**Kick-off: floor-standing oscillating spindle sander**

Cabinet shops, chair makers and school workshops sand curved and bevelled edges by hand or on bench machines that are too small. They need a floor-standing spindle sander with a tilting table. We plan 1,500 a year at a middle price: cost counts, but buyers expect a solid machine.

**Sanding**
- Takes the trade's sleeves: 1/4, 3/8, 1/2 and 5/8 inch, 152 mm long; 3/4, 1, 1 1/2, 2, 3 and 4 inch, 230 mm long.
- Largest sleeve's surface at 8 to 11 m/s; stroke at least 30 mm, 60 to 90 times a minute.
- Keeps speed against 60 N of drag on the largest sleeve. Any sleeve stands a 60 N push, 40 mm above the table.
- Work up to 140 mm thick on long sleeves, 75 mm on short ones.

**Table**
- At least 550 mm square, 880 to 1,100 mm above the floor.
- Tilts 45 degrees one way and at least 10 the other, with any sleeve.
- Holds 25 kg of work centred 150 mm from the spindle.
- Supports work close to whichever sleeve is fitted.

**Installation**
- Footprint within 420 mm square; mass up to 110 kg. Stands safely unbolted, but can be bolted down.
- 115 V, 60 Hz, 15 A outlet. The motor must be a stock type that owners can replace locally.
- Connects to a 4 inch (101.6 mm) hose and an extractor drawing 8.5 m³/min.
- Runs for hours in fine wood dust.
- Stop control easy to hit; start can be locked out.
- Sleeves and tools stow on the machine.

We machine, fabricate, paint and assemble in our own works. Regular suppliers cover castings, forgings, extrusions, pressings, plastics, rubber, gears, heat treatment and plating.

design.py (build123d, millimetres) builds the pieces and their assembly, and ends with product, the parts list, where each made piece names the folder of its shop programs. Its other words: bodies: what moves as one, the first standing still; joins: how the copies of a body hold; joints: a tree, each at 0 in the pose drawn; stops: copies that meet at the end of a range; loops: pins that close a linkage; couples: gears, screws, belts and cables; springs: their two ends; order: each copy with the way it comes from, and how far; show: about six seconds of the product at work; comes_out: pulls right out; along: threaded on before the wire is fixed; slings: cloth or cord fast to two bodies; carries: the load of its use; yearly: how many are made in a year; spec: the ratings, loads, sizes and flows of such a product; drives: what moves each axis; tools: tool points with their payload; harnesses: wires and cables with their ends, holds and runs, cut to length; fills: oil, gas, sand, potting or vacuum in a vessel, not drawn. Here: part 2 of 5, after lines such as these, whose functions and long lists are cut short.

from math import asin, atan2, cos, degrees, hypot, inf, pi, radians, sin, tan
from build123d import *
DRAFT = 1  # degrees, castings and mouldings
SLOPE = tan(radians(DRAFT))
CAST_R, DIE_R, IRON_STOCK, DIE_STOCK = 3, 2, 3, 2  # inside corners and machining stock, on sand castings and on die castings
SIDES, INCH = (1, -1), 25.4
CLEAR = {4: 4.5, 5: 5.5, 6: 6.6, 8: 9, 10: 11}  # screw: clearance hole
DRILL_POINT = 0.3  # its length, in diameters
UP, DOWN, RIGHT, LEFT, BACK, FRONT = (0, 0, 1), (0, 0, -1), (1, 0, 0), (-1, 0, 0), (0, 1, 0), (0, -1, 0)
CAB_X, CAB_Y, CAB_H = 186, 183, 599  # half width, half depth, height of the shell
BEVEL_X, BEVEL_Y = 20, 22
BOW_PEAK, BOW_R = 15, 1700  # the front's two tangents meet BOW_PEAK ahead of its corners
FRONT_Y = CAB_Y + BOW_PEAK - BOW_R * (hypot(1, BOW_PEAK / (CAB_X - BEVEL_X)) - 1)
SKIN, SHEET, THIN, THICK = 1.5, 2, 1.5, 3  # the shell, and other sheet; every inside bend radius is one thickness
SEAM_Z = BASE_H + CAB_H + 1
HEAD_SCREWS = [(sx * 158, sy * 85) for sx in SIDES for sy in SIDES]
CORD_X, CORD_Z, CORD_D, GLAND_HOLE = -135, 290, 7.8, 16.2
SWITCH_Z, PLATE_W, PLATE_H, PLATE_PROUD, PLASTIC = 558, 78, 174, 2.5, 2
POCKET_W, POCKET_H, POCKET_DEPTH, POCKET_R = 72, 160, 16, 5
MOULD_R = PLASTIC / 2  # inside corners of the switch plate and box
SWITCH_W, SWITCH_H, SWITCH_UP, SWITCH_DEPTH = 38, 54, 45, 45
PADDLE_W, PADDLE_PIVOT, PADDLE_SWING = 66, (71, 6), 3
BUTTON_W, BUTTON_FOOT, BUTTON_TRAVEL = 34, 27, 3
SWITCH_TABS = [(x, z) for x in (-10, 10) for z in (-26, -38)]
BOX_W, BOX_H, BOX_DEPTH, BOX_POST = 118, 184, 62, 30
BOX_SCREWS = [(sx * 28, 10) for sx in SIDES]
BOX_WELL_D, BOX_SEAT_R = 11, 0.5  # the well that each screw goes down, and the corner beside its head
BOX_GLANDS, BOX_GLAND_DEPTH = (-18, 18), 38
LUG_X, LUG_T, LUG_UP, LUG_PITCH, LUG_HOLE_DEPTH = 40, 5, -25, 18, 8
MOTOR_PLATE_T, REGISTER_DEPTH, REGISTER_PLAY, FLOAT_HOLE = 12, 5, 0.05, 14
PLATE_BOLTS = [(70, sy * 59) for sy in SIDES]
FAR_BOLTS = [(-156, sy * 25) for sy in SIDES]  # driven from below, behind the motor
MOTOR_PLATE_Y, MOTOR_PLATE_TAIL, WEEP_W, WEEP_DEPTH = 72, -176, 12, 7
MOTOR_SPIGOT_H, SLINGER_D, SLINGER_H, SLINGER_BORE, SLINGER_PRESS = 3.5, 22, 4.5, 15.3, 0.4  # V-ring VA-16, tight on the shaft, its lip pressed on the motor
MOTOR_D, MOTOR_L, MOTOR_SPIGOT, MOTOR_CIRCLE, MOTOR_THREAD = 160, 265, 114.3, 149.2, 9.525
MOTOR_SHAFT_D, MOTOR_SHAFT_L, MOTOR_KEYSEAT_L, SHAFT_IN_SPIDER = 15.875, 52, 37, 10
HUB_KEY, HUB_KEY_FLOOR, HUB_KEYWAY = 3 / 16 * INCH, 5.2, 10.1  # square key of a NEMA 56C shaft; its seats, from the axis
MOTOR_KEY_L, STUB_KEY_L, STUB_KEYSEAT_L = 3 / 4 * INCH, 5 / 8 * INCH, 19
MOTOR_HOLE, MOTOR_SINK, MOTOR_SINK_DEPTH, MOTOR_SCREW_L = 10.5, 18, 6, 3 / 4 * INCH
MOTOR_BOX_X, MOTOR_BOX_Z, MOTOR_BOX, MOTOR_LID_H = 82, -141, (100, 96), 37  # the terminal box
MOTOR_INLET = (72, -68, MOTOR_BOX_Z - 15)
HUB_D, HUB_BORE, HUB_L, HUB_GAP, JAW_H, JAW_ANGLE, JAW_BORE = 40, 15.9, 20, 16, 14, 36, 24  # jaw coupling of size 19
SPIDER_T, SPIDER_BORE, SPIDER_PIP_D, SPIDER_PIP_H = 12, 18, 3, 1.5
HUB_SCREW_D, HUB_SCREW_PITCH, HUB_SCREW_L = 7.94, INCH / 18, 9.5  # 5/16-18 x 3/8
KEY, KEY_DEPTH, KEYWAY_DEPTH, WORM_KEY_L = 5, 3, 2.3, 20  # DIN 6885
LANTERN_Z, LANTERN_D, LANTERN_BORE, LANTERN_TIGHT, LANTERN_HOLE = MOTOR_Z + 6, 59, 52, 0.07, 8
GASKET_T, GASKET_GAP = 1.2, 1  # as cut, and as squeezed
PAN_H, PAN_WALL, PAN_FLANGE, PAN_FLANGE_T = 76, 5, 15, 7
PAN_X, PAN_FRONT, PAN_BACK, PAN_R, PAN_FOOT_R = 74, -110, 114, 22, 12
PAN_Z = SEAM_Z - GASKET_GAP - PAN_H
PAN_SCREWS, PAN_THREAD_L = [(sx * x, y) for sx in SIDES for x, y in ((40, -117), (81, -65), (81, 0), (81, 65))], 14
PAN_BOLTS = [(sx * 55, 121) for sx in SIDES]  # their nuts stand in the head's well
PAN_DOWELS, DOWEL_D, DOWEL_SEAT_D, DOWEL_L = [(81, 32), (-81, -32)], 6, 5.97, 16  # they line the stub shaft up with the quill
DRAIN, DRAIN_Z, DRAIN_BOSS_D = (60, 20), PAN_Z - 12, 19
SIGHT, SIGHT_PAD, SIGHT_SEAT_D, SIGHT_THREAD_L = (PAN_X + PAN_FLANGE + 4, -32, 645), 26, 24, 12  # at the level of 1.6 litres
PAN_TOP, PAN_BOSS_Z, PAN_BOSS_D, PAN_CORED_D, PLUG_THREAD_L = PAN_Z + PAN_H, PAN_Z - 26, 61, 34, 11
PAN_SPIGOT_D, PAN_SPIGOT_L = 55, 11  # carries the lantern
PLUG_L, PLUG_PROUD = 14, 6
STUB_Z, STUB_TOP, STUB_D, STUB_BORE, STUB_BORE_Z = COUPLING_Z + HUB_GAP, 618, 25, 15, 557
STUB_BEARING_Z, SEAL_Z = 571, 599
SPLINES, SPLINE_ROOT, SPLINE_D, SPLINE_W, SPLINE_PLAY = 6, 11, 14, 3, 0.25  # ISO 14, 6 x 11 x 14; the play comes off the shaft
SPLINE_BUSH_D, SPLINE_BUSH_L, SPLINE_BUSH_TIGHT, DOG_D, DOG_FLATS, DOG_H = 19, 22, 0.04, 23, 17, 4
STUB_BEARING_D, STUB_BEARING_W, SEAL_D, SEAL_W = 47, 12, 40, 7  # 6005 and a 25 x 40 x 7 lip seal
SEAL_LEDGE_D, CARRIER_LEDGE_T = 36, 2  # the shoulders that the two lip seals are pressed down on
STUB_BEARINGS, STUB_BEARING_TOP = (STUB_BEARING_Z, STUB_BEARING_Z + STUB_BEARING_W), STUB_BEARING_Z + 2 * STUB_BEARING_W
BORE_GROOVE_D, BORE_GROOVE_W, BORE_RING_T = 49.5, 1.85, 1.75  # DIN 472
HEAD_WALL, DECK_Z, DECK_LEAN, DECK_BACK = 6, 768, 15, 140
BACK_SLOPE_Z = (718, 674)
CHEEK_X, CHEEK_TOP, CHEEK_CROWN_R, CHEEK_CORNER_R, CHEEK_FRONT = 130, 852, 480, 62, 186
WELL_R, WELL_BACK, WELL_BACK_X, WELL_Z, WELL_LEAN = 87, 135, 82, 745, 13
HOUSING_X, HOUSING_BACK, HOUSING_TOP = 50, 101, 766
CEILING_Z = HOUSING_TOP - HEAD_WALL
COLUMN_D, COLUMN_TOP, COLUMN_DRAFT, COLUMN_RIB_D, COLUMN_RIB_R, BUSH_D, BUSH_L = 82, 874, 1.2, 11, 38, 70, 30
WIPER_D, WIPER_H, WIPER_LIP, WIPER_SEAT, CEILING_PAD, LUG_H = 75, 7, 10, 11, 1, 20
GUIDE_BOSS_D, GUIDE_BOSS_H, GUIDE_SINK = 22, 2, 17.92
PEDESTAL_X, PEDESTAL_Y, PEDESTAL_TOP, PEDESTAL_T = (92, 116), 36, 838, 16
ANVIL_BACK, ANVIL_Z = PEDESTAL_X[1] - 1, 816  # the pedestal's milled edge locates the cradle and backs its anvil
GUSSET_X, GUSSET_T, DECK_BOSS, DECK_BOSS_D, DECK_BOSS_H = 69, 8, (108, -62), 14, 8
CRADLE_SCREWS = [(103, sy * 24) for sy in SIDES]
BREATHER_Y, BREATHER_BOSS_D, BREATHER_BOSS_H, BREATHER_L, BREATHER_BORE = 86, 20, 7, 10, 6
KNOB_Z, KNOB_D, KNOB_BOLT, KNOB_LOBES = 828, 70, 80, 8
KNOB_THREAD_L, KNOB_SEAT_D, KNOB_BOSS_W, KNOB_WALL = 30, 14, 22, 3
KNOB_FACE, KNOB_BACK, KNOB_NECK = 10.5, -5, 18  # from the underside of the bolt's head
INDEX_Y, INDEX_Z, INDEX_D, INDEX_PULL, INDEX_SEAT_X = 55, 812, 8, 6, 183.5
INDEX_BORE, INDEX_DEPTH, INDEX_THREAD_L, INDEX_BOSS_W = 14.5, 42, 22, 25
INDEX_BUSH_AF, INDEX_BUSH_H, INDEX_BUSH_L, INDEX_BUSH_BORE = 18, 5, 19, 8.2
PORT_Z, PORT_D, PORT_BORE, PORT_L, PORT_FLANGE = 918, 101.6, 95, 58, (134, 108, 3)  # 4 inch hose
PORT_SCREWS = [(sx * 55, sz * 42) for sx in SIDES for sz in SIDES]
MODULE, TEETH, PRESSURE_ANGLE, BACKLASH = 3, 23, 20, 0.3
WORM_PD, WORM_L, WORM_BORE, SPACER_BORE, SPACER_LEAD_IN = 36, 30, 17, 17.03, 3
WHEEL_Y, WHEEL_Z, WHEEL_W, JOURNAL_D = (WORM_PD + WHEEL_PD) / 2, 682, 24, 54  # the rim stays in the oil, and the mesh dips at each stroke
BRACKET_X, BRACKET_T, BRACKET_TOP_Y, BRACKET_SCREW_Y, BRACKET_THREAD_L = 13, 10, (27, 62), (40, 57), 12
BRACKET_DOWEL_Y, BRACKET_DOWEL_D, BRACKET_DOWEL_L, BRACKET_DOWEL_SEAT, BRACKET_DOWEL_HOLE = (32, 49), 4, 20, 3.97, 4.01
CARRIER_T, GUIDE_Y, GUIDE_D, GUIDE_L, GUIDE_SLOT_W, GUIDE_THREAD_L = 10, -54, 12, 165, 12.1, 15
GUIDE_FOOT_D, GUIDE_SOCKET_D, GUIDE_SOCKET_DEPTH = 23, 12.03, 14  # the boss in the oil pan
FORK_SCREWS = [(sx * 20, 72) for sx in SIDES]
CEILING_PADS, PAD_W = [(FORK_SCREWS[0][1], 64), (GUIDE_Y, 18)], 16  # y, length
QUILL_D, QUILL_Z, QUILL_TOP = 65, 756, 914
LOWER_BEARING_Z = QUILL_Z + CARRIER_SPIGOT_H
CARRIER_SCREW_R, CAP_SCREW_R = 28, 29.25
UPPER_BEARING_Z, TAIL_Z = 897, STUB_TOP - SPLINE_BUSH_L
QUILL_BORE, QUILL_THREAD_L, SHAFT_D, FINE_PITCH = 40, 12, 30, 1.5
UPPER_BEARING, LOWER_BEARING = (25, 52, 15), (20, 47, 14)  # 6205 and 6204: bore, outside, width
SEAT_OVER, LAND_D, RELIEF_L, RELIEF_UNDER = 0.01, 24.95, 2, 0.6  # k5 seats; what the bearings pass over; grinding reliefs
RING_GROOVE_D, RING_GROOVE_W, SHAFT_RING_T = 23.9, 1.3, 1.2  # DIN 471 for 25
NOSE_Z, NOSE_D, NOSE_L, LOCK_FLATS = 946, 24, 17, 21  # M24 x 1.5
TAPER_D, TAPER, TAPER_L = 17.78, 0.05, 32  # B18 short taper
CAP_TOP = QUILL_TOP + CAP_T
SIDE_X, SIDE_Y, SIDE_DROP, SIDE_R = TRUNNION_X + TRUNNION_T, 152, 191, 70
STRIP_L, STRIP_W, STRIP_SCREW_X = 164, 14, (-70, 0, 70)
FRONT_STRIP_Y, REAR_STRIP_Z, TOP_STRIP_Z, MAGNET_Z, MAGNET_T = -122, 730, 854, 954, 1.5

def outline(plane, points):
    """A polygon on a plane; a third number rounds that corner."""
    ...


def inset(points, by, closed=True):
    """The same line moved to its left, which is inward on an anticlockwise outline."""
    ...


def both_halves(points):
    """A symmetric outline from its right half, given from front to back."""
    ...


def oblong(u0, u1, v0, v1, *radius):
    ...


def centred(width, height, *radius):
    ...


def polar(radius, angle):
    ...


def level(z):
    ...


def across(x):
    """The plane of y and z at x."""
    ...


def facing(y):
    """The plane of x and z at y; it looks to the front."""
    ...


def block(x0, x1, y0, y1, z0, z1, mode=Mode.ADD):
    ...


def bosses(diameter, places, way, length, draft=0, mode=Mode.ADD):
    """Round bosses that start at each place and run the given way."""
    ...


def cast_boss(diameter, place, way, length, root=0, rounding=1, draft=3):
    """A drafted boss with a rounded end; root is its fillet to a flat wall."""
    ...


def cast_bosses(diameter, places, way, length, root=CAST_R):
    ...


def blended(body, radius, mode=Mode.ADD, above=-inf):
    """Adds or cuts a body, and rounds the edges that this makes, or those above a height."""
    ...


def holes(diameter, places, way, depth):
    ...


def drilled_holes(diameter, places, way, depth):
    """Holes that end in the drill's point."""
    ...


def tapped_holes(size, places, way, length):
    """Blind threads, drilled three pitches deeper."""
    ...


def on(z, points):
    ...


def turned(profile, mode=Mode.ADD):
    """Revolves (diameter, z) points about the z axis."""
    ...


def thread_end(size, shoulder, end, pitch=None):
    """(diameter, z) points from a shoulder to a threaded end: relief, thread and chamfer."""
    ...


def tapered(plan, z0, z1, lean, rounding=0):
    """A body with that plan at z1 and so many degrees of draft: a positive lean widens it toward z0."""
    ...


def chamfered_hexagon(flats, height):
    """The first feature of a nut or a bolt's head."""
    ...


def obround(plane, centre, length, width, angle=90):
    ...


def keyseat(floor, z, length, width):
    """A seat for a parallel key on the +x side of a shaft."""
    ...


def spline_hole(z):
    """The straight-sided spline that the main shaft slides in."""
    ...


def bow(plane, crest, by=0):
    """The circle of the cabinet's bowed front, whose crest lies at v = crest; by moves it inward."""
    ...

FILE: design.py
# ---------------------------------------------------------------- switch: x to the right, y up, z out of the cabinet's front

BOW_PLANE = Plane((0, 0, 0), RIGHT, BACK)  # the cabinet's plan, seen in the switch's frame


def switch_pocket(wall, top):
    """The pocket's outside; with a wall, the room in it. Its floor slopes out under the paddle."""
    ramp = Plane((0, -POCKET_H / 2, wall - 4), RIGHT, (0, 0.4, 1))
    with BuildPart() as body:
        mouth = Plane((0, 0, top), RIGHT, DOWN)
        extrude(outline(mouth, inset(centred(POCKET_W, POCKET_H, POCKET_R), wall)), POCKET_DEPTH + top - wall, taper=DRAFT)
        split(bisect_by=ramp, keep=Keep.TOP)
        fillet([edge for edge in body.edges() if edge.bounding_box().max.Z < 0], MOULD_R if wall else PLASTIC)
    return body.part


def make_switch_plate():
    """A bezel with a pocket for the switch, and two posts for the box."""
    arch = PLATE_H / 2 - 4
    rim = both_halves([(0, -arch - 7, 150), (PLATE_W / 2, -arch, 7), (PLATE_W / 2, arch, 7), (0, arch + 7, 150)])
    with BuildPart() as plate:
        extrude(outline(level(-1), rim), PLATE_PROUD + 1, taper=DRAFT)
        fillet(plate.edges().group_by(Axis.Z)[-1], 1.5)
        extrude(bow(BOW_PLANE, 0), PLATE_H, both=True, mode=Mode.SUBTRACT)
        blended(switch_pocket(0, 1), MOULD_R)
        add(switch_pocket(PLASTIC, PLATE_PROUD), mode=Mode.SUBTRACT)
        extrude(outline(Plane((0, SWITCH_UP, 0)), centred(SWITCH_W + 0.2, SWITCH_H + 0.2)), -POCKET_DEPTH, mode=Mode.SUBTRACT)
        add([cast_boss(8, place, DOWN, BOX_POST - POCKET_DEPTH, 0.6, 0, DRAFT) for place in on(-POCKET_DEPTH, BOX_SCREWS)])
        bosses(3.45, on(-BOX_POST, BOX_SCREWS), UP, BOX_POST - POCKET_DEPTH, 0.6, Mode.SUBTRACT)
    return plate.part


def make_switch_box():
    """A cup that clamps the front sheet against the switch plate."""
    mouth, depth = Plane((0, 0, 0), RIGHT, DOWN), BOX_DEPTH - BOX_POST - PLASTIC
    with BuildPart() as box:
        extrude(outline(mouth, centred(BOX_W, BOX_H, 8)), BOX_DEPTH, taper=DRAFT)
        fillet(box.edges().group_by(Axis.Z)[0], 3)
        extrude(outline(mouth, inset(centred(BOX_W, BOX_H, 8), PLASTIC)), BOX_DEPTH - PLASTIC, taper=DRAFT, mode=Mode.SUBTRACT)
        fillet(box.faces().filter_by(Plane.XY).sort_by(Axis.Z)[1].edges(), MOULD_R)
        extrude(bow(BOW_PLANE, 0, SKIN), BOX_H, both=True, mode=Mode.INTERSECT)
        # two screw wells, blended into the floor
        add([cast_boss(BOX_WELL_D + 2 * PLASTIC, place, UP, depth, MOULD_R, BOX_SEAT_R + PLASTIC, DRAFT) for place in on(PLASTIC - BOX_DEPTH, BOX_SCREWS)])
        add([cast_boss(BOX_WELL_D, place, UP, depth, MOULD_R + PLASTIC, BOX_SEAT_R, DRAFT) for place in on(-BOX_DEPTH, BOX_SCREWS)], mode=Mode.SUBTRACT)
        holes(CLEAR[4], on(-BOX_POST, BOX_SCREWS), DOWN, PLASTIC)
        holes(GLAND_HOLE + 0.2, [(x, -BOX_H / 2, -BOX_GLAND_DEPTH) for x in BOX_GLANDS], BACK, 2 * PLASTIC)
    return box.part


def make_switch_body():
    floor, bottom, cheek = PLASTIC - POCKET_DEPTH, SWITCH_UP - SWITCH_H / 2, BUTTON_W / 2 + 1.7
    with BuildPart() as body:
        extrude(outline(Plane((0, SWITCH_UP, floor)), centred(SWITCH_W, SWITCH_H)), -SWITCH_DEPTH - floor)
        extrude(outline(Plane((0, SWITCH_UP, floor)), centred(SWITCH_W + 8, SWITCH_H + 8, 3)), 6)
        block(-cheek, cheek, BUTTON_FOOT - 1, 76, floor + 6, 1)
        for side in SIDES:  # a pivot for each arm of the paddle, and snap barbs behind the pocket's floor
            block(side * (BUTTON_W / 2 + 0.2), side * cheek, PADDLE_PIVOT[0] - 4, PADDLE_PIVOT[0] + 4, 1, PADDLE_PIVOT[1] + 3)
            bosses(4, [(side * cheek, *PADDLE_PIVOT)], (side, 0, 0), PADDLE_W / 2 - cheek)
            barb = [(side * SWITCH_W / 2, -POCKET_DEPTH), (side * (SWITCH_W / 2 + 0.7), -POCKET_DEPTH), (side * SWITCH_W / 2, -POCKET_DEPTH - 6)]
            extrude(outline(facing(SWITCH_UP), barb), 8, both=True)
        for x, z in SWITCH_TABS:
            block(x - 3.15, x + 3.15, bottom - 8, bottom, z - 0.4, z + 0.4)
    return body.part


def make_stop_paddle():
    """Its two arms flank the start button; the plate below is crowned."""
    half, gap = PADDLE_W / 2, BUTTON_W / 2 + 2
    with BuildPart() as paddle:
        extrude(outline(Plane.YZ, [(-40, 7), (20, 6, 250), (77, 2), (77, 13, 9), (25, 18, 400), (-40, 18)]), half, both=True)
        block(-gap, gap, BUTTON_FOOT - 1, 80, 0, 22, Mode.SUBTRACT)
        flanks = [edge for k in (0, -1) for edge in paddle.faces().sort_by(Axis.X)[k].edges().sort_by(Axis.Y)[1:]]
        fillet([edge for edge in flanks if edge.center().Z > 10 or edge.center().Y > 76], 4)
        extrude(outline(Plane.XY, both_halves([(0, -38, 150), (half + 1, -33), (half + 1, 80)])), 22, mode=Mode.INTERSECT)
        fillet([edge for edge in paddle.edges() if edge.center().Y < -32 and edge.center().Z > 15], 3)
        extrude(outline(Plane.YZ, [(BUTTON_FOOT - 1, 10), (BUTTON_FOOT - 1, 22), (5, 22)]), gap, both=True, mode=Mode.SUBTRACT)  # thumb ramp
        holes(4.1, [(-half, *PADDLE_PIVOT)], RIGHT, PADDLE_W)
    return paddle.part


def make_start_button():
    """Its ribbed upper half is the safety key, which pulls out upward."""
    half, face = BUTTON_W / 2, 13.5
    with BuildPart() as button:
        extrude(outline(level(1 + BUTTON_TRAVEL), oblong(-half, half, BUTTON_FOOT, 77, 2)), face - 1 - BUTTON_TRAVEL)
        fillet(button.edges().group_by(Axis.Z)[-1], 1)
        block(-half, half, 52, 52.5, face - 0.6, face, Mode.SUBTRACT)
        for side in SIDES:  # finger notches
            block(side * (half - 2), side * half, 66, 71, face - 5, face, Mode.SUBTRACT)
        for y in (56, 60, 64):
            extrude(obround(level(face), (0, y), 22, 1.6, 0), 0.7)
    return button.part


def make_earth_lug():
    """A tab that stands on the inside of the front, within the switch box."""
    with BuildPart() as lug:
        extrude(outline(Plane.XY, [(0, -LUG_PITCH), (LUG_HOLE_DEPTH + 7, -LUG_PITCH, 3), (LUG_HOLE_DEPTH + 7, LUG_PITCH, 3), (0, LUG_PITCH)]), LUG_T)
        holes(5, [(LUG_HOLE_DEPTH, side * LUG_PITCH / 2, 0) for side in SIDES], UP, LUG_T)
    return lug.part


def make_mains_plug():
    with BuildPart() as plug:
        turned([(0, 0), (12, 0), (15, 18), (28, 26), (30, 45), (0, 45)])
        for side in SIDES:
            block(side * 5.6, side * 7.1, -7, -0.7, 45, 61)
        bosses(4.8, [(0, 8, 45)], UP, 20)
    return plug.part


# ---------------------------------------------------------------- motor and coupling

MOTOR_SCREWS = [polar(MOTOR_CIRCLE / 2, 45 + 90 * k) for k in range(4)]
MOTOR_PLATE_PLAN = [(x, y, r) for y, x, r in both_halves([(MOTOR_PLATE_Y, 80, 10), (MOTOR_PLATE_Y, -70, 40), (40, MOTOR_PLATE_TAIL, 10)])]


def make_motor_case():
    """Enclosed, fan-cooled; its NEMA 56C face is z = 0."""
    cowl, cowl_top = MOTOR_D + 8, 70 - MOTOR_L
    joint, ears = Plane((MOTOR_BOX_X, 0, MOTOR_BOX_Z), BACK, RIGHT), [(side * (MOTOR_BOX[0] / 2 - 6), 0) for side in SIDES]
    with BuildPart() as lid:  # of the terminal box: drawn steel, with a lip and a scallop for each screw
        extrude(outline(Plane.XY, inset(centred(*MOTOR_BOX, 17), 3)), MOTOR_LID_H, taper=4)
        fillet(lid.edges().group_by(Axis.Z)[-1], 7)
        holes(13, on(0, ears), UP, MOTOR_LID_H)
        extrude(outline(Plane.XY, centred(*MOTOR_BOX, 17)), 4)
        with Locations(*on(4, ears)):
            add(make_pan_screw(4, 4))
    with BuildPart() as case:
        turned([(17, MOTOR_SPIGOT_H), (MOTOR_SPIGOT, MOTOR_SPIGOT_H), (MOTOR_SPIGOT, 0), (165, 0), (165, -22), (MOTOR_D, -24), (MOTOR_D, cowl_top),
                (cowl, cowl_top), (cowl, -MOTOR_L, 16), (0, -MOTOR_L), (0, -30), (17, -30)])
        extrude(outline(joint, inset(centred(*MOTOR_BOX, 17), 1)), -25)
        add(joint * lid.part)
        bosses(16, [MOTOR_INLET], BACK, 20)
        bosses(10, [(MOTOR_INLET[0], MOTOR_BOX[0] / 2 + 5, MOTOR_BOX_Z + 15)], FRONT, 7)  # reset button of the overload protector
        for angle in (140, 220):  # covers of the start and run capacitors
            seat = Plane((*polar(70, angle), -105), UP, (*polar(1, angle), 0))
            extrude(outline(seat, centred(110, 52, 18)), 52, taper=6)
        for angle in (60, 180, 300):  # screws of the cowl
            add(Plane((*polar(cowl / 2 - 0.2, angle), cowl_top - 10), UP, (*polar(1, angle), 0)) * make_pan_screw(4, 4))
        for diameter in (40, 70, 100):  # its air inlet
            turned(oblong(diameter, diameter + 16, -MOTOR_L, 2 - MOTOR_L), Mode.SUBTRACT)
        holes(MOTOR_THREAD, on(0, MOTOR_SCREWS), DOWN, 19)
    return case.part


def make_motor_shaft():
    with BuildPart() as shaft:
        turned([(0, -29.9), (16.9, -29.9), (16.9, 4), (MOTOR_SHAFT_D, 4), (MOTOR_SHAFT_D, MOTOR_SHAFT_L - 1), (MOTOR_SHAFT_D - 2, MOTOR_SHAFT_L), (0, MOTOR_SHAFT_L)])
        keyseat(HUB_KEY_FLOOR, MOTOR_SHAFT_L, 2 * MOTOR_KEYSEAT_L, HUB_KEY)
    return shaft.part


def make_slinger():
    """A V-ring that turns with the motor's shaft: its lip closes the shaft's entry, and throws off what drips on it."""
    bore, lip = SLINGER_BORE, -SLINGER_PRESS
    with BuildPart() as ring:
        turned([(bore, 1.1), (bore + 2, 1.1), (SLINGER_D - 2, lip), (SLINGER_D, lip), (bore + 3, 1.8), (SLINGER_D, 1.8), (SLINGER_D, SLINGER_H), (bore, SLINGER_H)])
    return ring.part


def make_motor_plate():
    """Its register takes the motor, and its bore the foot of the lantern. Oil that passes the pan's seal runs out of both ends of the groove, outside the motor."""
    with BuildPart() as plate:
        extrude(outline(Plane.XY, MOTOR_PLATE_PLAN), MOTOR_PLATE_T)
        holes(MOTOR_SPIGOT + REGISTER_PLAY, [(0, 0, 0)], UP, REGISTER_DEPTH)  # NEMA 56C register
        holes(LANTERN_D, [(0, 0, 0)], UP, MOTOR_PLATE_T)
        block(-WEEP_W / 2, WEEP_W / 2, -MOTOR_PLATE_Y, MOTOR_PLATE_Y, 0, WEEP_DEPTH, Mode.SUBTRACT)
        holes(10, on(0, PLATE_BOLTS), UP, MOTOR_PLATE_T)
        holes(FLOAT_HOLE, on(0, FAR_BOLTS), UP, MOTOR_PLATE_T)
        with Locations(*on(MOTOR_PLATE_T, MOTOR_SCREWS)):
            CounterBoreHole(MOTOR_HOLE / 2, MOTOR_SINK / 2, MOTOR_SINK_DEPTH)
    return plate.part


LANTERN_TOP, LANTERN_OUTSIDE, LANTERN_HOLE_Z = PAN_BOSS_Z + PAN_SPIGOT_L, LANTERN_D - REGISTER_PLAY, STUB_Z + HUB_L / 2


def make_lantern():
    """A tube round the coupling, drawn at its height in the machine. Pressed on the oil pan, it centres the motor on the stub shaft."""
    seat, floor = PAN_SPIGOT_D - LANTERN_TIGHT, PAN_BOSS_Z - 1
    with BuildPart() as lantern:
        turned([(LANTERN_BORE, LANTERN_Z), (LANTERN_OUTSIDE - 3, LANTERN_Z), (LANTERN_OUTSIDE, LANTERN_Z + 1.5), (LANTERN_OUTSIDE, LANTERN_TOP),
                (seat + 1, LANTERN_TOP), (seat, LANTERN_TOP - 1), (seat, floor), (LANTERN_BORE, floor)])
        holes(LANTERN_HOLE, [(0, 0, LANTERN_HOLE_Z)], RIGHT, LANTERN_D)  # a key reaches the upper hub's set screws
    return lantern.part


def jaws(z, height, first, count, mode=Mode.ADD):
    """Sector jaws of the coupling, outside its middle."""
    with BuildSketch(level(z)) as sketch:
        with PolarLocations(0, count, first):
            Polygon((0, 0), polar(HUB_D, -JAW_ANGLE / 2), polar(HUB_D, JAW_ANGLE / 2), align=None)
        Circle(HUB_D / 2, mode=Mode.INTERSECT)
        Circle(JAW_BORE / 2, mode=Mode.SUBTRACT)
    extrude(sketch.sketch, height, mode=mode)


def make_coupling_hub():
    with BuildPart() as hub:
        turned([(HUB_BORE, 0), (HUB_D, 0), (HUB_D, 1 - HUB_L), (HUB_D - 2, -HUB_L), (HUB_BORE + 1, -HUB_L), (HUB_BORE, 0.5 - HUB_L)])
        jaws(0, JAW_H, 30, 3)
        block(0, HUB_KEYWAY, -HUB_KEY / 2, HUB_KEY / 2, -HUB_L, 0, Mode.SUBTRACT)
        for way in (RIGHT, BACK):  # one set screw on the key, one on the shaft
            holes(HUB_SCREW_D, [(0, 0, -HUB_L / 2)], way, HUB_D / 2)
    return hub.part


def make_spider():
    """It stands 2 mm off each hub's face; soft pips keep it there, and give where the hubs stand closer."""
    pips = [polar((HUB_D + JAW_BORE) / 4, 60 * k) for k in range(6)]
    with BuildPart() as spider:
        turned(oblong(SPIDER_BORE, HUB_D - 1, 0, SPIDER_T))
        jaws(0, SPIDER_T, 30, 6, Mode.SUBTRACT)
        for z, way in ((0, DOWN), (SPIDER_T, UP)):
            bosses(SPIDER_PIP_D, on(z, pips), way, SPIDER_PIP_H, draft=15)
    return spider.part


# ---------------------------------------------------------------- oil pan and stub shaft, drawn at their heights in the machine

PAN_PLAN = oblong(-PAN_X, PAN_X, PAN_FRONT, PAN_BACK, PAN_R)


def pan_tub(wall):
    """The pan's outside, without its flange; with a wall, the room in it."""
    lean = 2 * SLOPE * PAN_H
    with BuildPart() as body:
        loft([outline(level(PAN_Z + wall), inset(PAN_PLAN, wall + lean)), outline(level(PAN_TOP + DIE_STOCK), inset(PAN_PLAN, wall))], ruled=True)
        fillet(body.edges().group_by(Axis.Z)[0], PAN_FOOT_R - wall)
    return body.part


def oil_pan_casting():
    """Parted at the joint face; the bosses of bearing and guide pin are cored from the inside."""
    floor, boss_top, under_flange = PAN_Z + PAN_WALL, SEAL_Z + SEAL_W, PAN_TOP - PAN_FLANGE_T
    x, y, z, half = *SIGHT, SIGHT_PAD / 2
    with BuildPart() as pan:
        add(pan_tub(0))
        blended(tapered(inset(PAN_PLAN, -PAN_FLANGE), under_flange, PAN_TOP + DIE_STOCK, -2), 1.5)
        pad = tapered(oblong(PAN_X - 2 * PAN_WALL, x + 1.5, y - half, y + half, 2.5), PAN_TOP + DIE_STOCK, z - half, 2, 1)  # of the sight glass
        blended(pad, 1.4)
        blended(cast_boss(DRAIN_BOSS_D, (*DRAIN, PAN_Z + PAN_FOOT_R), DOWN, PAN_Z + PAN_FOOT_R - DRAIN_Z + DIE_STOCK), DIE_R)
        add(pan_tub(PAN_WALL), mode=Mode.SUBTRACT)
        cast_bosses(PAN_BOSS_D, [(0, 0, floor)], UP, boss_top - floor)
        cast_bosses(PAN_BOSS_D, [(0, 0, PAN_Z)], DOWN, PAN_Z - PAN_BOSS_Z + DIE_STOCK)
        add(cast_boss(PAN_CORED_D, (0, 0, boss_top), DOWN, boss_top - floor, rounding=DIE_R), mode=Mode.SUBTRACT)
        cast_bosses(GUIDE_FOOT_D, [(0, GUIDE_Y, floor)], UP, boss_top - floor, DIE_R)
        add(cast_boss(GUIDE_D - 3, (0, GUIDE_Y, boss_top), DOWN, GUIDE_SOCKET_DEPTH, rounding=DIE_R), mode=Mode.SUBTRACT)
    return pan.part


def make_oil_pan():
    ring_z, shoulder, boss_top = STUB_BEARING_Z - BORE_GROOVE_W, STUB_BEARING_TOP, SEAL_Z + SEAL_W
    with BuildPart() as pan:
        add(oil_pan_casting())
        block(-CAB_X, CAB_X, -CAB_Y, CAB_Y, PAN_BOSS_Z, PAN_TOP, Mode.INTERSECT)
        holes(DRAIN_BOSS_D, [(*DRAIN, DRAIN_Z)], DOWN, DIE_STOCK)
        turned(oblong(PAN_SPIGOT_D, PAN_BOSS_D, PAN_BOSS_Z, LANTERN_TOP), Mode.SUBTRACT)
        # seats of the two 6005 bearings, their retaining ring and the lip seal
        turned([(0, PAN_BOSS_Z), (STUB_BEARING_D + 1, PAN_BOSS_Z), (STUB_BEARING_D, PAN_BOSS_Z + 0.5), (STUB_BEARING_D, ring_z), (BORE_GROOVE_D, ring_z),
                (BORE_GROOVE_D, STUB_BEARING_Z), (STUB_BEARING_D, STUB_BEARING_Z), (STUB_BEARING_D, shoulder), (SEAL_LEDGE_D, shoulder),
                (SEAL_LEDGE_D, SEAL_Z), (SEAL_D, SEAL_Z), (SEAL_D, boss_top - 0.5), (SEAL_D + 1, boss_top), (0, boss_top)], Mode.SUBTRACT)
        holes(10, [(*DRAIN, DRAIN_Z)], UP, PLUG_THREAD_L)
        holes(9, [(*DRAIN, DRAIN_Z)], UP, PAN_Z + 2 * PAN_WALL - DRAIN_Z)
        holes(SIGHT_SEAT_D, [SIGHT], RIGHT, PAN_WALL)
        holes(16, [SIGHT], LEFT, SIGHT_THREAD_L)
        holes(16 - FINE_PITCH, [SIGHT], LEFT, SIGHT[0] - PAN_X + 2 * PAN_WALL)
        holes(GUIDE_SOCKET_D, [(0, GUIDE_Y, boss_top)], DOWN, GUIDE_SOCKET_DEPTH)
        drilled_holes(GUIDE_D - 0.2, [(0, GUIDE_Y, boss_top)], DOWN, GUIDE_SOCKET_DEPTH + 1)
        holes(CLEAR[6], on(PAN_TOP, PAN_SCREWS + PAN_BOLTS), DOWN, PAN_FLANGE_T)
        holes(DOWEL_D + 0.02, on(PAN_TOP, PAN_DOWELS), DOWN, PAN_FLANGE_T)
    return pan.part


def make_pan_gasket():
    with BuildPart() as gasket:
        extrude(outline(Plane.XY, inset(PAN_PLAN, -PAN_FLANGE)), GASKET_T)
        extrude(outline(Plane.XY, inset(PAN_PLAN, PAN_WALL)), GASKET_T, mode=Mode.SUBTRACT)
        holes(CLEAR[6], on(0, PAN_SCREWS + PAN_BOLTS + PAN_DOWELS), UP, GASKET_T)
    return gasket.part


def bearing_seat(z, width):
    """(diameter, z) points going up from a shoulder: grinding relief, seat of a 25 mm bearing, groove of its retaining ring."""
    seat, groove = STUB_D + SEAT_OVER, z + width
    return [(STUB_D - RELIEF_UNDER, z), (STUB_D - RELIEF_UNDER, z + RELIEF_L), (seat, z + RELIEF_L), (seat, groove),
            (RING_GROOVE_D, groove), (RING_GROOVE_D, groove + RING_GROOVE_W), (LAND_D, groove + RING_GROOVE_W)]


DOG_Z, STUB_LAND_TOP, SPLINE_SEAT_Z = STUB_TOP - DOG_H, STUB_TOP - DOG_H - 4, STUB_TOP - SPLINE_BUSH_L - 1

def make_stub_shaft():
    """It stands in two bearings of its own. Its top is bored and slotted for the spline bush; the main shaft's tail hangs free in the bore below."""
    collar = STUB_Z + HUB_L
    with BuildPart() as stub:
        turned([(0, STUB_Z), (MOTOR_SHAFT_D - 2, STUB_Z), (MOTOR_SHAFT_D, STUB_Z + 1), (MOTOR_SHAFT_D, collar), (SHAFT_D, collar), (SHAFT_D, STUB_BEARING_Z),
                *bearing_seat(STUB_BEARING_Z, 2 * STUB_BEARING_W), (LAND_D, STUB_LAND_TOP), (DOG_D, DOG_Z - 1), (DOG_D, STUB_TOP), (SPLINE_BUSH_D, STUB_TOP),
                (SPLINE_BUSH_D, SPLINE_SEAT_Z), (STUB_BORE, SPLINE_SEAT_Z), (STUB_BORE, STUB_BORE_Z), (0, STUB_BORE_Z - DRILL_POINT * STUB_BORE)])
        keyseat(HUB_KEY_FLOOR, STUB_Z, 2 * STUB_KEYSEAT_L, HUB_KEY)
        block(-DOG_D, DOG_D, -DOG_FLATS / 2, DOG_FLATS / 2, DOG_Z, STUB_TOP, Mode.SUBTRACT)
    return stub.part


BUSH_FLATS, BUSH_NECK_D = DOG_FLATS - 0.05, DOG_FLATS - 0.2


def make_spline_bush():
    """From the underside of its head. It is pressed into the stub shaft, whose slot drives the head's two flats, and lies under the oil."""
    outside, foot = SPLINE_BUSH_D + SPLINE_BUSH_TIGHT, DOG_H - SPLINE_BUSH_L
    with BuildPart() as bush:
        turned([(SPLINE_ROOT, foot), (outside - 1, foot), (outside, foot + 1), (outside, -RELIEF_L), (BUSH_NECK_D, -RELIEF_L), (BUSH_NECK_D, 0), (DOG_D, 0),
                (DOG_D, DOG_H), (SPLINE_ROOT + 2, DOG_H), (SPLINE_ROOT, DOG_H - 1)])
        extrude(spline_hole(foot), SPLINE_BUSH_L, mode=Mode.SUBTRACT)
        for side in SIDES:
            block(-DOG_D, DOG_D, side * BUSH_FLATS / 2, side * DOG_D, 0, DOG_H, Mode.SUBTRACT)
    return bush.part


def make_drain_plug():
    """Its taper thread seals with some turns still showing."""
    with BuildPart() as plug:
        chamfered_hexagon(13, 7)
        turned([*shank(10, PLUG_L), (10, 0), (0, 0)])
    return plug.part


def make_breather():
    """Open both ways through its filter, which isn't drawn. The quill sweeps 126 cm3, 0.5 litres a second at most, which costs about 0.01 bar."""
    with BuildPart() as breather:
        chamfered_hexagon(17, 5)
        turned([(0, -BREATHER_L), (10, -BREATHER_L), (10, 5), (16, 5), (16, 20, 1.2), (13, 20), (13, 19), (0, 19)])
        turned([(0, -BREATHER_L), (BREATHER_BORE, -BREATHER_L), (BREATHER_BORE, 6), (13, 6), (13, 17), (0, 17)], Mode.SUBTRACT)
        for way in (RIGHT, BACK, LEFT, FRONT):
            holes(BREATHER_BORE / 2, [(0, 0, 8)], way, 8)
    return breather.part


def make_sight_glass():
    with BuildPart() as glass:
        chamfered_hexagon(20, 5)
        bosses(16, [(0, 0, 0)], DOWN, 8)
        holes(13, [(0, 0, 5)], DOWN, 2)
    return glass.part


# ---------------------------------------------------------------- head, drawn at its height in the machine

PARTING_Z = SEAM_Z - DIE_STOCK
HOUSING_PLAN = both_halves([(21, -69, 14), (21, -46.5, 9), (HOUSING_X, -26, HOUSING_X), (HOUSING_X, HOUSING_BACK - 14, 12), (HOUSING_X - 14, HOUSING_BACK, 12)])
BACK_WAY = (0, 1, SLOPE)  # square to the deck's drafted back


def cheek(wall):
    """The right cheek, chamfered all round its outer face; with a wall, the room inside it."""
    def section(x, lean, front, back, sunk):
        plane = Plane((x, 0, SEAM_Z), BACK, (1, 0, lean * SLOPE))
        top, rise = CHEEK_TOP - SEAM_Z, 2 * CHEEK_CORNER_R
        with BuildSketch(plane) as sketch:
            Polygon((sunk - front, -2 * DIE_STOCK), (back - sunk, -2 * DIE_STOCK), (back - sunk - 2 * rise * SLOPE, 2 * rise), (sunk - front + 2 * rise * SLOPE, 2 * rise), align=None)
            with Locations((0, top - CHEEK_CROWN_R)):
                Circle(CHEEK_CROWN_R - sunk, mode=Mode.INTERSECT)
            fillet(sketch.vertices().sort_by(Axis.Y)[-2:], CHEEK_CORNER_R - sunk)
        return sketch.sketch

    with BuildPart() as body:
        loft([section(CHEEK_X - 1 + wall, -1, CHEEK_FRONT, CAB_Y, wall),
              section(CAB_X - BEVEL_X - 0.4 * wall, 1, CAB_Y, CAB_Y, wall),
              section(CAB_X - wall, 1, CAB_Y, CAB_Y, BEVEL_Y + 0.4 * wall)], ruled=True)
        fillet([edge for edge in body.edges() if edge.center().Z > SEAM_Z + 1], 3)
        split(bisect_by=level(PARTING_Z))
    return body.part


def back_y(z):
    return DECK_BACK + SLOPE * (DECK_Z - z)


def deck(wall):
    """The body between the cheeks: its bowed front leans back, and its back slopes out; with a wall, the room under it."""
    half, (knee, foot) = CHEEK_X + (14 if wall else 3), BACK_SLOPE_Z

    def plan(back):
        edge = CAB_Y + BOW_PEAK * (1 - half / (CAB_X - BEVEL_X)) - 1
        with BuildSketch() as sketch:
            with BuildLine():
                front = ThreePointArc((-half, back - edge), (0, back - FRONT_Y), (half, back - edge))
                Polyline(front @ 1, (half, 0), (-half, 0), front @ 0)
            make_face()
        return sketch.sketch

    rear = [(CAB_Y - 0.5, PARTING_Z - 1), (CAB_Y - 1, foot, 10), (back_y(knee), knee, 4), (DECK_BACK, DECK_Z, DIE_R + 1.5 * wall), (0, DECK_Z)]
    with BuildPart() as body:
        loft([level(PARTING_Z) * plan(wall), level(DECK_Z - wall) * plan(DECK_LEAN + wall)], ruled=True)
        fillet(body.edges().group_by(Axis.Z)[-1].sort_by(Axis.Y)[0], 12 - wall)
        extrude(outline(Plane.YZ, [*inset(rear, wall, closed=False), (0, PARTING_Z - 1)]), half, both=True)
        split(bisect_by=level(PARTING_Z))
    return body.part


def well(wall):
    """The dish round the column; with a wall, its underside, which runs on into the back."""
    plan = both_halves([(WELL_R + 2, -WELL_R, WELL_R - 3), (WELL_BACK_X, WELL_BACK + 4 * wall, 14)])
    floor = inset(plan, WELL_LEAN * SLOPE * (DECK_Z - WELL_Z + wall) - wall)
    return tapered(floor, DECK_Z + 1, WELL_Z - wall, WELL_LEAN, CAST_R)


def pedestal(side, wall):
    """With a wall, the room in it; the wall thickens toward the top, which feeds it."""
    plan = oblong(*sorted(side * x for x in PEDESTAL_X), -PEDESTAL_Y, PEDESTAL_Y)
    if wall:
        return tapered([(*corner, 3.5) for corner in inset(plan, wall + 1)], DECK_Z - 2 * wall, PEDESTAL_TOP - PEDESTAL_T, 2, DIE_R)
    return tapered([(*corner, 3.5) for corner in plan], DECK_Z - 1, PEDESTAL_TOP + DIE_STOCK, DRAFT)


def column():
    """The quill's guide, with four round ribs."""
    def section(z):
        taper = COLUMN_DRAFT * SLOPE * (COLUMN_TOP - z)
        with BuildSketch(level(z)) as sketch:
            Circle(COLUMN_D / 2 + taper)
            with PolarLocations(COLUMN_RIB_R, 4, 45):
                Circle(COLUMN_RIB_D / 2 + taper)
            fillet([corner for corner in sketch.vertices() if abs(corner.Y) > 1 and abs(abs(corner.X) - abs(corner.Y)) > 1], CAST_R)
        return sketch.sketch

    with BuildPart() as body:
        loft([section(HOUSING_TOP - 1), section(COLUMN_TOP + DIE_STOCK)], ruled=True)
    return body.part


def pedestal_gusset(side):
    sections = [(WELL_Z - 1, GUSSET_X, GUSSET_T / 2), (PEDESTAL_TOP + DIE_STOCK, PEDESTAL_X[0] - 4, GUSSET_T / 2 - 1.7)]
    with BuildPart() as body:
        loft([outline(level(z), oblong(*sorted((side * x, side * (PEDESTAL_X[0] + 3))), -y, y, 1.5)) for z, x, y in sections], ruled=True)
    return body.part


def head_outside():
    """What the die forms: cheeks, deck, well, pedestals, gear housing and column, with stock on the faces to be machined."""
    right, column_top = cheek(0), COLUMN_TOP + DIE_STOCK
    with BuildPart() as head:
        add(deck(0))
        blended([right, mirror(right, Plane.YZ, mode=Mode.PRIVATE)], DIE_R)
        blended(well(0), DIE_R, Mode.SUBTRACT)
        blended(tapered(HOUSING_PLAN, WELL_Z - 1, HOUSING_TOP, WELL_LEAN, DIE_R), DIE_R)
        blended(column(), DIE_R)
        blended([pedestal(side, 0) for side in SIDES], DIE_R)
        blended([pedestal_gusset(side) for side in SIDES], 1.5)
        cast_bosses(DECK_BOSS_D, [(side * DECK_BOSS[0], DECK_BOSS[1], DECK_Z) for side in SIDES], UP, DECK_BOSS_H, root=DIE_R)
        cast_bosses(GUIDE_BOSS_D, [(0, GUIDE_Y, HOUSING_TOP)], UP, GUIDE_BOSS_H, root=0)
        cast_bosses(BREATHER_BOSS_D, [(0, BREATHER_Y, HOUSING_TOP)], UP, BREATHER_BOSS_H, root=DIE_R)
        bosses(BUSH_D - 2 * DIE_STOCK, [(0, 0, column_top)], DOWN, column_top - CEILING_Z - CEILING_PAD, COLUMN_DRAFT, Mode.SUBTRACT)
    return head.part


def cheek_boss(y, z, width):
    """A boss across the left cheek; it runs up into the crown, which feeds it."""
    with BuildPart() as boss:
        extrude(obround(across(-CAB_X), (y, z + width), 3 * width, width), CAB_X - CHEEK_X)
    return boss.part


def head_core():
    """The sand core: the hollow under cheeks, deck and well, parted by the wall that the oil pan seals on."""
    ceiling = CEILING_Z + CEILING_PAD
    with BuildPart() as left:
        mirror(cheek(HEAD_WALL), Plane.YZ)
        blended(cheek_boss(0, KNOB_Z, KNOB_BOSS_W), DIE_R, Mode.SUBTRACT)
        right = mirror(left.part, Plane.YZ, mode=Mode.PRIVATE)
        blended(cheek_boss(INDEX_Y, INDEX_Z, INDEX_BOSS_W), DIE_R, Mode.SUBTRACT)
    with BuildPart() as case:
        add(tapered(inset(PAN_PLAN, PAN_WALL - HEAD_WALL), DECK_Z + 1, PARTING_Z, 0.5))
        add(tapered(inset(PAN_PLAN, PAN_WALL), DECK_Z + 1, PARTING_Z, -0.5), mode=Mode.SUBTRACT)
        blended(well(HEAD_WALL), DIE_R)
    boss = tapered([(-11, -6.5), (7, -6.5, 6), (7, 6.5, 6), (-11, 6.5)], PARTING_Z - 1, SEAM_Z + LUG_H + 1, DRAFT, DIE_R)
    with BuildPart() as room:
        add(deck(HEAD_WALL))
        blended(case.part, DIE_R, Mode.SUBTRACT, SEAM_Z)
        outward = [Plane((x, y, 0), (x, 0, 0) if abs(x) > PAN_X else (0, y, 0), UP) for x, y in PAN_SCREWS + PAN_BOLTS + PAN_DOWELS]
        blended([plane * boss for plane in outward], DIE_R, Mode.SUBTRACT, SEAM_Z)
        add([left.part, right])
        add([pedestal(side, HEAD_WALL) for side in SIDES])
        add(tapered(inset(HOUSING_PLAN, HEAD_WALL - 1), WELL_Z - 2 * HEAD_WALL, ceiling, WELL_LEAN, CAST_R))
        # pads for the anchor fork and the guide pin
        for y, length in CEILING_PADS:
            extrude(obround(level(ceiling), (0, y), length + 2, PAD_W + 2, 0), -CEILING_PAD - 1.5, taper=50, mode=Mode.SUBTRACT)
        # lugs for the cabinet's screws
        reach = CAB_X - 4 - HEAD_SCREWS[0][0]
        lug = tapered([(-10, -10, 9), (reach, -7), (reach, 7), (-10, 10, 9)], PARTING_Z - 1, SEAM_Z + LUG_H, DRAFT, DIE_R)
        blended([Plane((x, y, 0), (x, 0, 0), UP) * lug for x, y in HEAD_SCREWS], CAST_R, Mode.SUBTRACT, SEAM_Z)
    return room.part


def make_head():
    index = (-INDEX_SEAT_X, INDEX_Y, INDEX_Z)
    with BuildPart() as head:
        add(head_outside())
        add(head_core(), mode=Mode.SUBTRACT)
        # joint, column, pedestals and pads are faced
        block(-2 * CAB_X, 2 * CAB_X, -2 * CAB_Y, 2 * CAB_Y, SEAM_Z, COLUMN_TOP, Mode.INTERSECT)
        for side in SIDES:
            block(side * (PEDESTAL_X[0] - 6), side * (PEDESTAL_X[1] + 2), -PEDESTAL_Y - 2, PEDESTAL_Y + 2, PEDESTAL_TOP, CHEEK_TOP, Mode.SUBTRACT)
            block(side * ANVIL_BACK, side * (PEDESTAL_X[1] + 2), -PEDESTAL_Y - 2, PEDESTAL_Y + 2, ANVIL_Z - 1, PEDESTAL_TOP, Mode.SUBTRACT)
        for y, length in CEILING_PADS:
            extrude(obround(level(CEILING_Z), (0, y), length, PAD_W, 0), -DIE_STOCK, mode=Mode.SUBTRACT)
        # seats of the quill's bushes and wiper
        turned([(0, CEILING_Z), (BUSH_D, CEILING_Z), (BUSH_D, COLUMN_TOP - WIPER_SEAT), (WIPER_D, COLUMN_TOP - WIPER_SEAT),
                (WIPER_D, COLUMN_TOP - 0.5), (WIPER_D + 1, COLUMN_TOP), (0, COLUMN_TOP)], Mode.SUBTRACT)
        # clamp screws and index
        for side in SIDES:
            holes(10, [(side * CHEEK_X, 0, KNOB_Z)], (side, 0, 0), KNOB_THREAD_L)
            drilled_holes(KNOB_SEAT_D, [(side * CAB_X, 0, KNOB_Z)], (-side, 0, 0), CAB_X - CHEEK_X - KNOB_THREAD_L)
        holes(INDEX_D, [index], RIGHT, INDEX_SEAT_X - CHEEK_X)
        drilled_holes(INDEX_BORE, [index], RIGHT, INDEX_DEPTH)
        holes(16, [index], RIGHT, INDEX_THREAD_L)
        # screws and dowels
        holes(10, on(SEAM_Z, HEAD_SCREWS), UP, LUG_H)
        tapped_holes(6, on(SEAM_Z, PAN_SCREWS), UP, PAN_THREAD_L)
        holes(CLEAR[6], on(SEAM_Z, PAN_BOLTS), UP, WELL_Z - SEAM_Z)
        holes(DOWEL_SEAT_D, on(SEAM_Z, PAN_DOWELS), UP, DOWEL_L / 2 + 1)
        holes(DOWEL_D - 0.2, on(SEAM_Z, PAN_DOWELS), UP, DOWEL_L / 2 + 2)
        holes(8, [(side * x, y, PEDESTAL_TOP) for side in SIDES for x, y in CRADLE_SCREWS], DOWN, PEDESTAL_T)
        holes(CLEAR[6], on(HOUSING_TOP, FORK_SCREWS), DOWN, HEAD_WALL)
        holes(CLEAR[8], [(0, GUIDE_Y, CEILING_Z)], UP, HEAD_WALL + GUIDE_BOSS_H)
        bosses(GUIDE_SINK, [(0, GUIDE_Y, HOUSING_TOP + GUIDE_BOSS_H)], DOWN, HEAD_WALL, 45, Mode.SUBTRACT)
        holes(10, [(0, BREATHER_Y, CEILING_Z)], UP, HEAD_WALL + BREATHER_BOSS_H)
        holes(4, [(x, back_y(REAR_STRIP_Z), REAR_STRIP_Z) for x in STRIP_SCREW_X], -Vector(BACK_WAY), HEAD_WALL + 1)
        holes(4, [(x, FRONT_STRIP_Y, DECK_Z) for x in STRIP_SCREW_X], DOWN, HEAD_WALL)
    return head.part


def make_dust_port():
    width, height, thick = PORT_FLANGE
    taper = 2 * SLOPE * PORT_L
    with BuildPart() as port:
        extrude(outline(Plane.XY, centred(width, height, 12)), thick, taper=DRAFT)
        turned([(0, thick - 1), (PORT_D + 5, thick - 1), (PORT_D + 5, thick), (PORT_D, thick, 2), (PORT_D - taper, PORT_L, 1), (0, PORT_L)])
        turned([(0, 0), (PORT_D - 0.6, 0), (PORT_BORE + 1.2 * taper, 2), (PORT_BORE, PORT_L), (0, PORT_L)], Mode.SUBTRACT)
        holes(CLEAR[6], on(0, PORT_SCREWS), UP, thick)
    return port.part


def make_clamp_knob():
    """Moulded over a hexagon bolt, whose head sits on z = 0; hollow and ribbed from behind."""
    floor = KNOB_FACE - KNOB_WALL
    with BuildSketch() as rim:
        Circle(KNOB_D / 2)
        with PolarLocations(KNOB_D / 2 + 18, KNOB_LOBES, 180 / KNOB_LOBES):
            Circle(20, mode=Mode.SUBTRACT)
        fillet(rim.vertices(), 8)

    def grip(wall, rounding):
        size = 1 - 2 * wall / KNOB_D
        sections = [level(KNOB_BACK) * rim.sketch.scale(size), level(KNOB_FACE - wall) * rim.sketch.scale(size - 0.01)]
        with BuildPart() as body:
            loft(sections, ruled=True)
            fillet(body.edges().group_by(Axis.Z)[-1], rounding)
        return body.part

    with BuildPart() as knob:
        add(grip(0, 3))
        add(grip(KNOB_WALL, 1), mode=Mode.SUBTRACT)
        turned([(0, -KNOB_NECK), (16, -KNOB_NECK), (16.6, -KNOB_WALL, 1), (22, -KNOB_WALL, 1.5), (23, floor, 1), (26, floor), (26, floor + 1), (0, floor + 1)])
        rib = both_halves([(0.7, KNOB_BACK + 4), (0.9, floor, 0.8), (2, floor), (2, floor + 1)])
        for k in range(KNOB_LOBES // 2):
            extrude(outline(Plane.XZ.rotated((0, 0, 360 * (k + 0.5) / KNOB_LOBES)), rib), KNOB_D / 2 - 4, both=True)
        add(make_hex_bolt(10, KNOB_BOLT), mode=Mode.SUBTRACT)
    return knob.part


INDEX_TIP_X, INDEX_COLLAR_T = SIDE_X - 1, 3
INDEX_COLLAR, INDEX_NECK, INDEX_END = (INDEX_SEAT_X - INDEX_TIP_X + step for step in (-INDEX_DEPTH, INDEX_BUSH_H + 1, 15))


def make_index_pin():
    """From its tip; the coned collar stops on the floor of the cheek's bore."""
    shank, rim = INDEX_D - 0.05, INDEX_BORE - 0.5
    seat, stop = INDEX_COLLAR + INDEX_COLLAR_T, INDEX_COLLAR + INDEX_DEPTH - INDEX_BUSH_L - INDEX_PULL
    cone = [(d, INDEX_COLLAR - DRILL_POINT * (INDEX_BORE - d)) for d in (shank, rim)]
    with BuildPart() as pin:
        turned([(0, 0), (shank - 2, 0), (shank, 1), *cone, (rim, seat), (10, seat), (10, stop),
                (shank, stop), (shank, INDEX_NECK), *thread_end(6, INDEX_NECK, INDEX_END)])
    return pin.part


def make_index_bush():
    with BuildPart() as bush:
        chamfered_hexagon(INDEX_BUSH_AF, INDEX_BUSH_H)
        turned([(0, 0), *thread_end(16, 0, -INDEX_BUSH_L, FINE_PITCH)])
        holes(INDEX_BUSH_BORE, [(0, 0, INDEX_BUSH_H)], DOWN, INDEX_BUSH_H + INDEX_BUSH_L)
    return bush.part


def make_index_knob():
    with BuildPart() as knob:
        with Locations((0, 0, 8)):
            Sphere(10)
        split(bisect_by=Plane.XY)
        holes(6, [(0, 0, 0)], UP, 11)
    return knob.part


# ---------------------------------------------------------------- quill, worm gear and crank

CARRIER_SCREWS = [polar(CARRIER_SCREW_R, 90 * k) for k in range(4)]
CAP_SCREWS = [polar(CAP_SCREW_R, 90 + 120 * k) for k in range(3)]
BRACKET_SCREWS, BRACKET_DOWELS = ([(side * (BRACKET_X + BRACKET_T / 2), y) for side in SIDES for y in row] for row in (BRACKET_SCREW_Y, BRACKET_DOWEL_Y))
WORM_Z = WHEEL_Z - WORM_L / 2
QUILL_L, QUILL_GROUND_D, UPPER_SEAT_Z = QUILL_TOP - QUILL_Z, QUILL_D - 0.05, UPPER_BEARING_Z - QUILL_Z - 0.5
TAIL_D, THREAD_Z, WORM_SEAT_Z, SOCKET_L = SPLINE_D - SPLINE_PLAY, WORM_Z - 8, WORM_Z + 4, TAPER_L + 3
SOCKET = [(TAPER_D, NOSE_Z), (TAPER_D - TAPER * SOCKET_L, NOSE_Z - SOCKET_L)]
SHOULDER_Z, FLATS_Z, SPLINE_TOP = LOWER_BEARING_Z + LOWER_BEARING[2], (CAP_TOP - 1.5, CAP_TOP + 4.5), THREAD_Z - 1
SPLINE_FLANK = 180 / SPLINES  # a groove's flanks lean so far, which makes each tooth's two sides parallel
SPLINE_FLOOR, SPLINE_FLOOR_HALF = polar((SPLINE_ROOT - SPLINE_PLAY) / 2, SPLINE_FLANK - degrees(asin((SPLINE_W - SPLINE_PLAY) / (SPLINE_ROOT - SPLINE_PLAY))))
OIL_WAY_D, OIL_WAY_MOUTH, OIL_HOLE_D, OIL_HOLES_Z = 5.5, 7, 2.5, (SPLINE_TOP - 10, SPLINE_TOP - 3)
LOWER_SEAT_L = SHOULDER_Z - QUILL_Z


def make_quill():
    """From tube. The 6204 at its foot is located; the 6205 at its top floats."""
    (_, upper, _), (_, lower, _), top, outside = UPPER_BEARING, LOWER_BEARING, QUILL_L, QUILL_GROUND_D
    with BuildPart() as quill:
        turned([(lower + 1, 0), (outside - 1, 0), (outside, 0.5), (outside, top - 1.5), (outside - 1, top), (upper + 0.6, top), (upper, top - 0.5),
                (upper, UPPER_SEAT_Z), (QUILL_BORE, UPPER_SEAT_Z), (QUILL_BORE, LOWER_SEAT_L), (lower, LOWER_SEAT_L), (lower, 0.5)])
        tapped_holes(5, on(0, CARRIER_SCREWS), UP, QUILL_THREAD_L)
        tapped_holes(4, on(top, CAP_SCREWS), DOWN, QUILL_THREAD_L)
    return quill.part


def make_main_shaft():
    """Drawn at its height in the machine: splined tail, M16 x 1.5, worm seat, bearing seats, M24 x 1.5 nose with a B18 socket."""
    worm_seat, lower = WORM_BORE - 0.02, LOWER_BEARING[0]
    tail = [(0, TAIL_Z + OIL_WAY_MOUTH * cos(pi / 6)), (OIL_WAY_MOUTH, TAIL_Z), (TAIL_D - 2, TAIL_Z), (TAIL_D, TAIL_Z + 1), (TAIL_D, THREAD_Z)]
    with BuildPart() as groove:
        extrude(obround(across(SPLINE_FLOOR), (0, TAIL_Z), 2 * (SPLINE_TOP - TAIL_Z), 2 * SPLINE_FLOOR_HALF), SPLINE_W, taper=-SPLINE_FLANK)
    with BuildPart() as shaft:
        turned([*tail, *thread_end(16, WORM_SEAT_Z, THREAD_Z, FINE_PITCH)[3::-1],
                (worm_seat, WORM_SEAT_Z), (worm_seat, LOWER_BEARING_Z + 0.5), (lower - 1, LOWER_BEARING_Z + 0.5), (lower + SEAT_OVER, LOWER_BEARING_Z + 1.5),
                (lower + SEAT_OVER, SHOULDER_Z - RELIEF_L), (lower - RELIEF_UNDER, SHOULDER_Z - RELIEF_L), (lower - RELIEF_UNDER, SHOULDER_Z),
                (26, SHOULDER_Z), (26, SHOULDER_Z + 2), (SHAFT_D, SHOULDER_Z + 4), (SHAFT_D, UPPER_BEARING_Z), *bearing_seat(UPPER_BEARING_Z, UPPER_BEARING[2]),
                (LAND_D, NOSE_Z - NOSE_L), *thread_end(NOSE_D, NOSE_Z - NOSE_L, NOSE_Z, FINE_PITCH)[:-1], *SOCKET, (0, NOSE_Z - SOCKET_L)])
        keyseat(WORM_BORE / 2 - KEY_DEPTH, WHEEL_Z, WORM_KEY_L, KEY)
        with PolarLocations(0, SPLINES, SPLINE_FLANK):
            add(groove.part, mode=Mode.SUBTRACT)
        # the oil under the tail passes in and out through it
        drilled_holes(OIL_WAY_D, [(0, 0, TAIL_Z)], UP, SPLINE_TOP - TAIL_Z)
        holes(OIL_HOLE_D, [(0, -TAIL_D, z) for z in OIL_HOLES_Z], BACK, 2 * TAIL_D)
        for side in SIDES:  # flats for the lock
            block(side * LOCK_FLATS / 2, side * NOSE_D, -NOSE_D, NOSE_D, *FLATS_Z, Mode.SUBTRACT)
    return shaft.part


WORM_TIP_D, WORM_ROOT_D = WORM_PD + 2 * MODULE, WORM_PD - 2.5 * MODULE
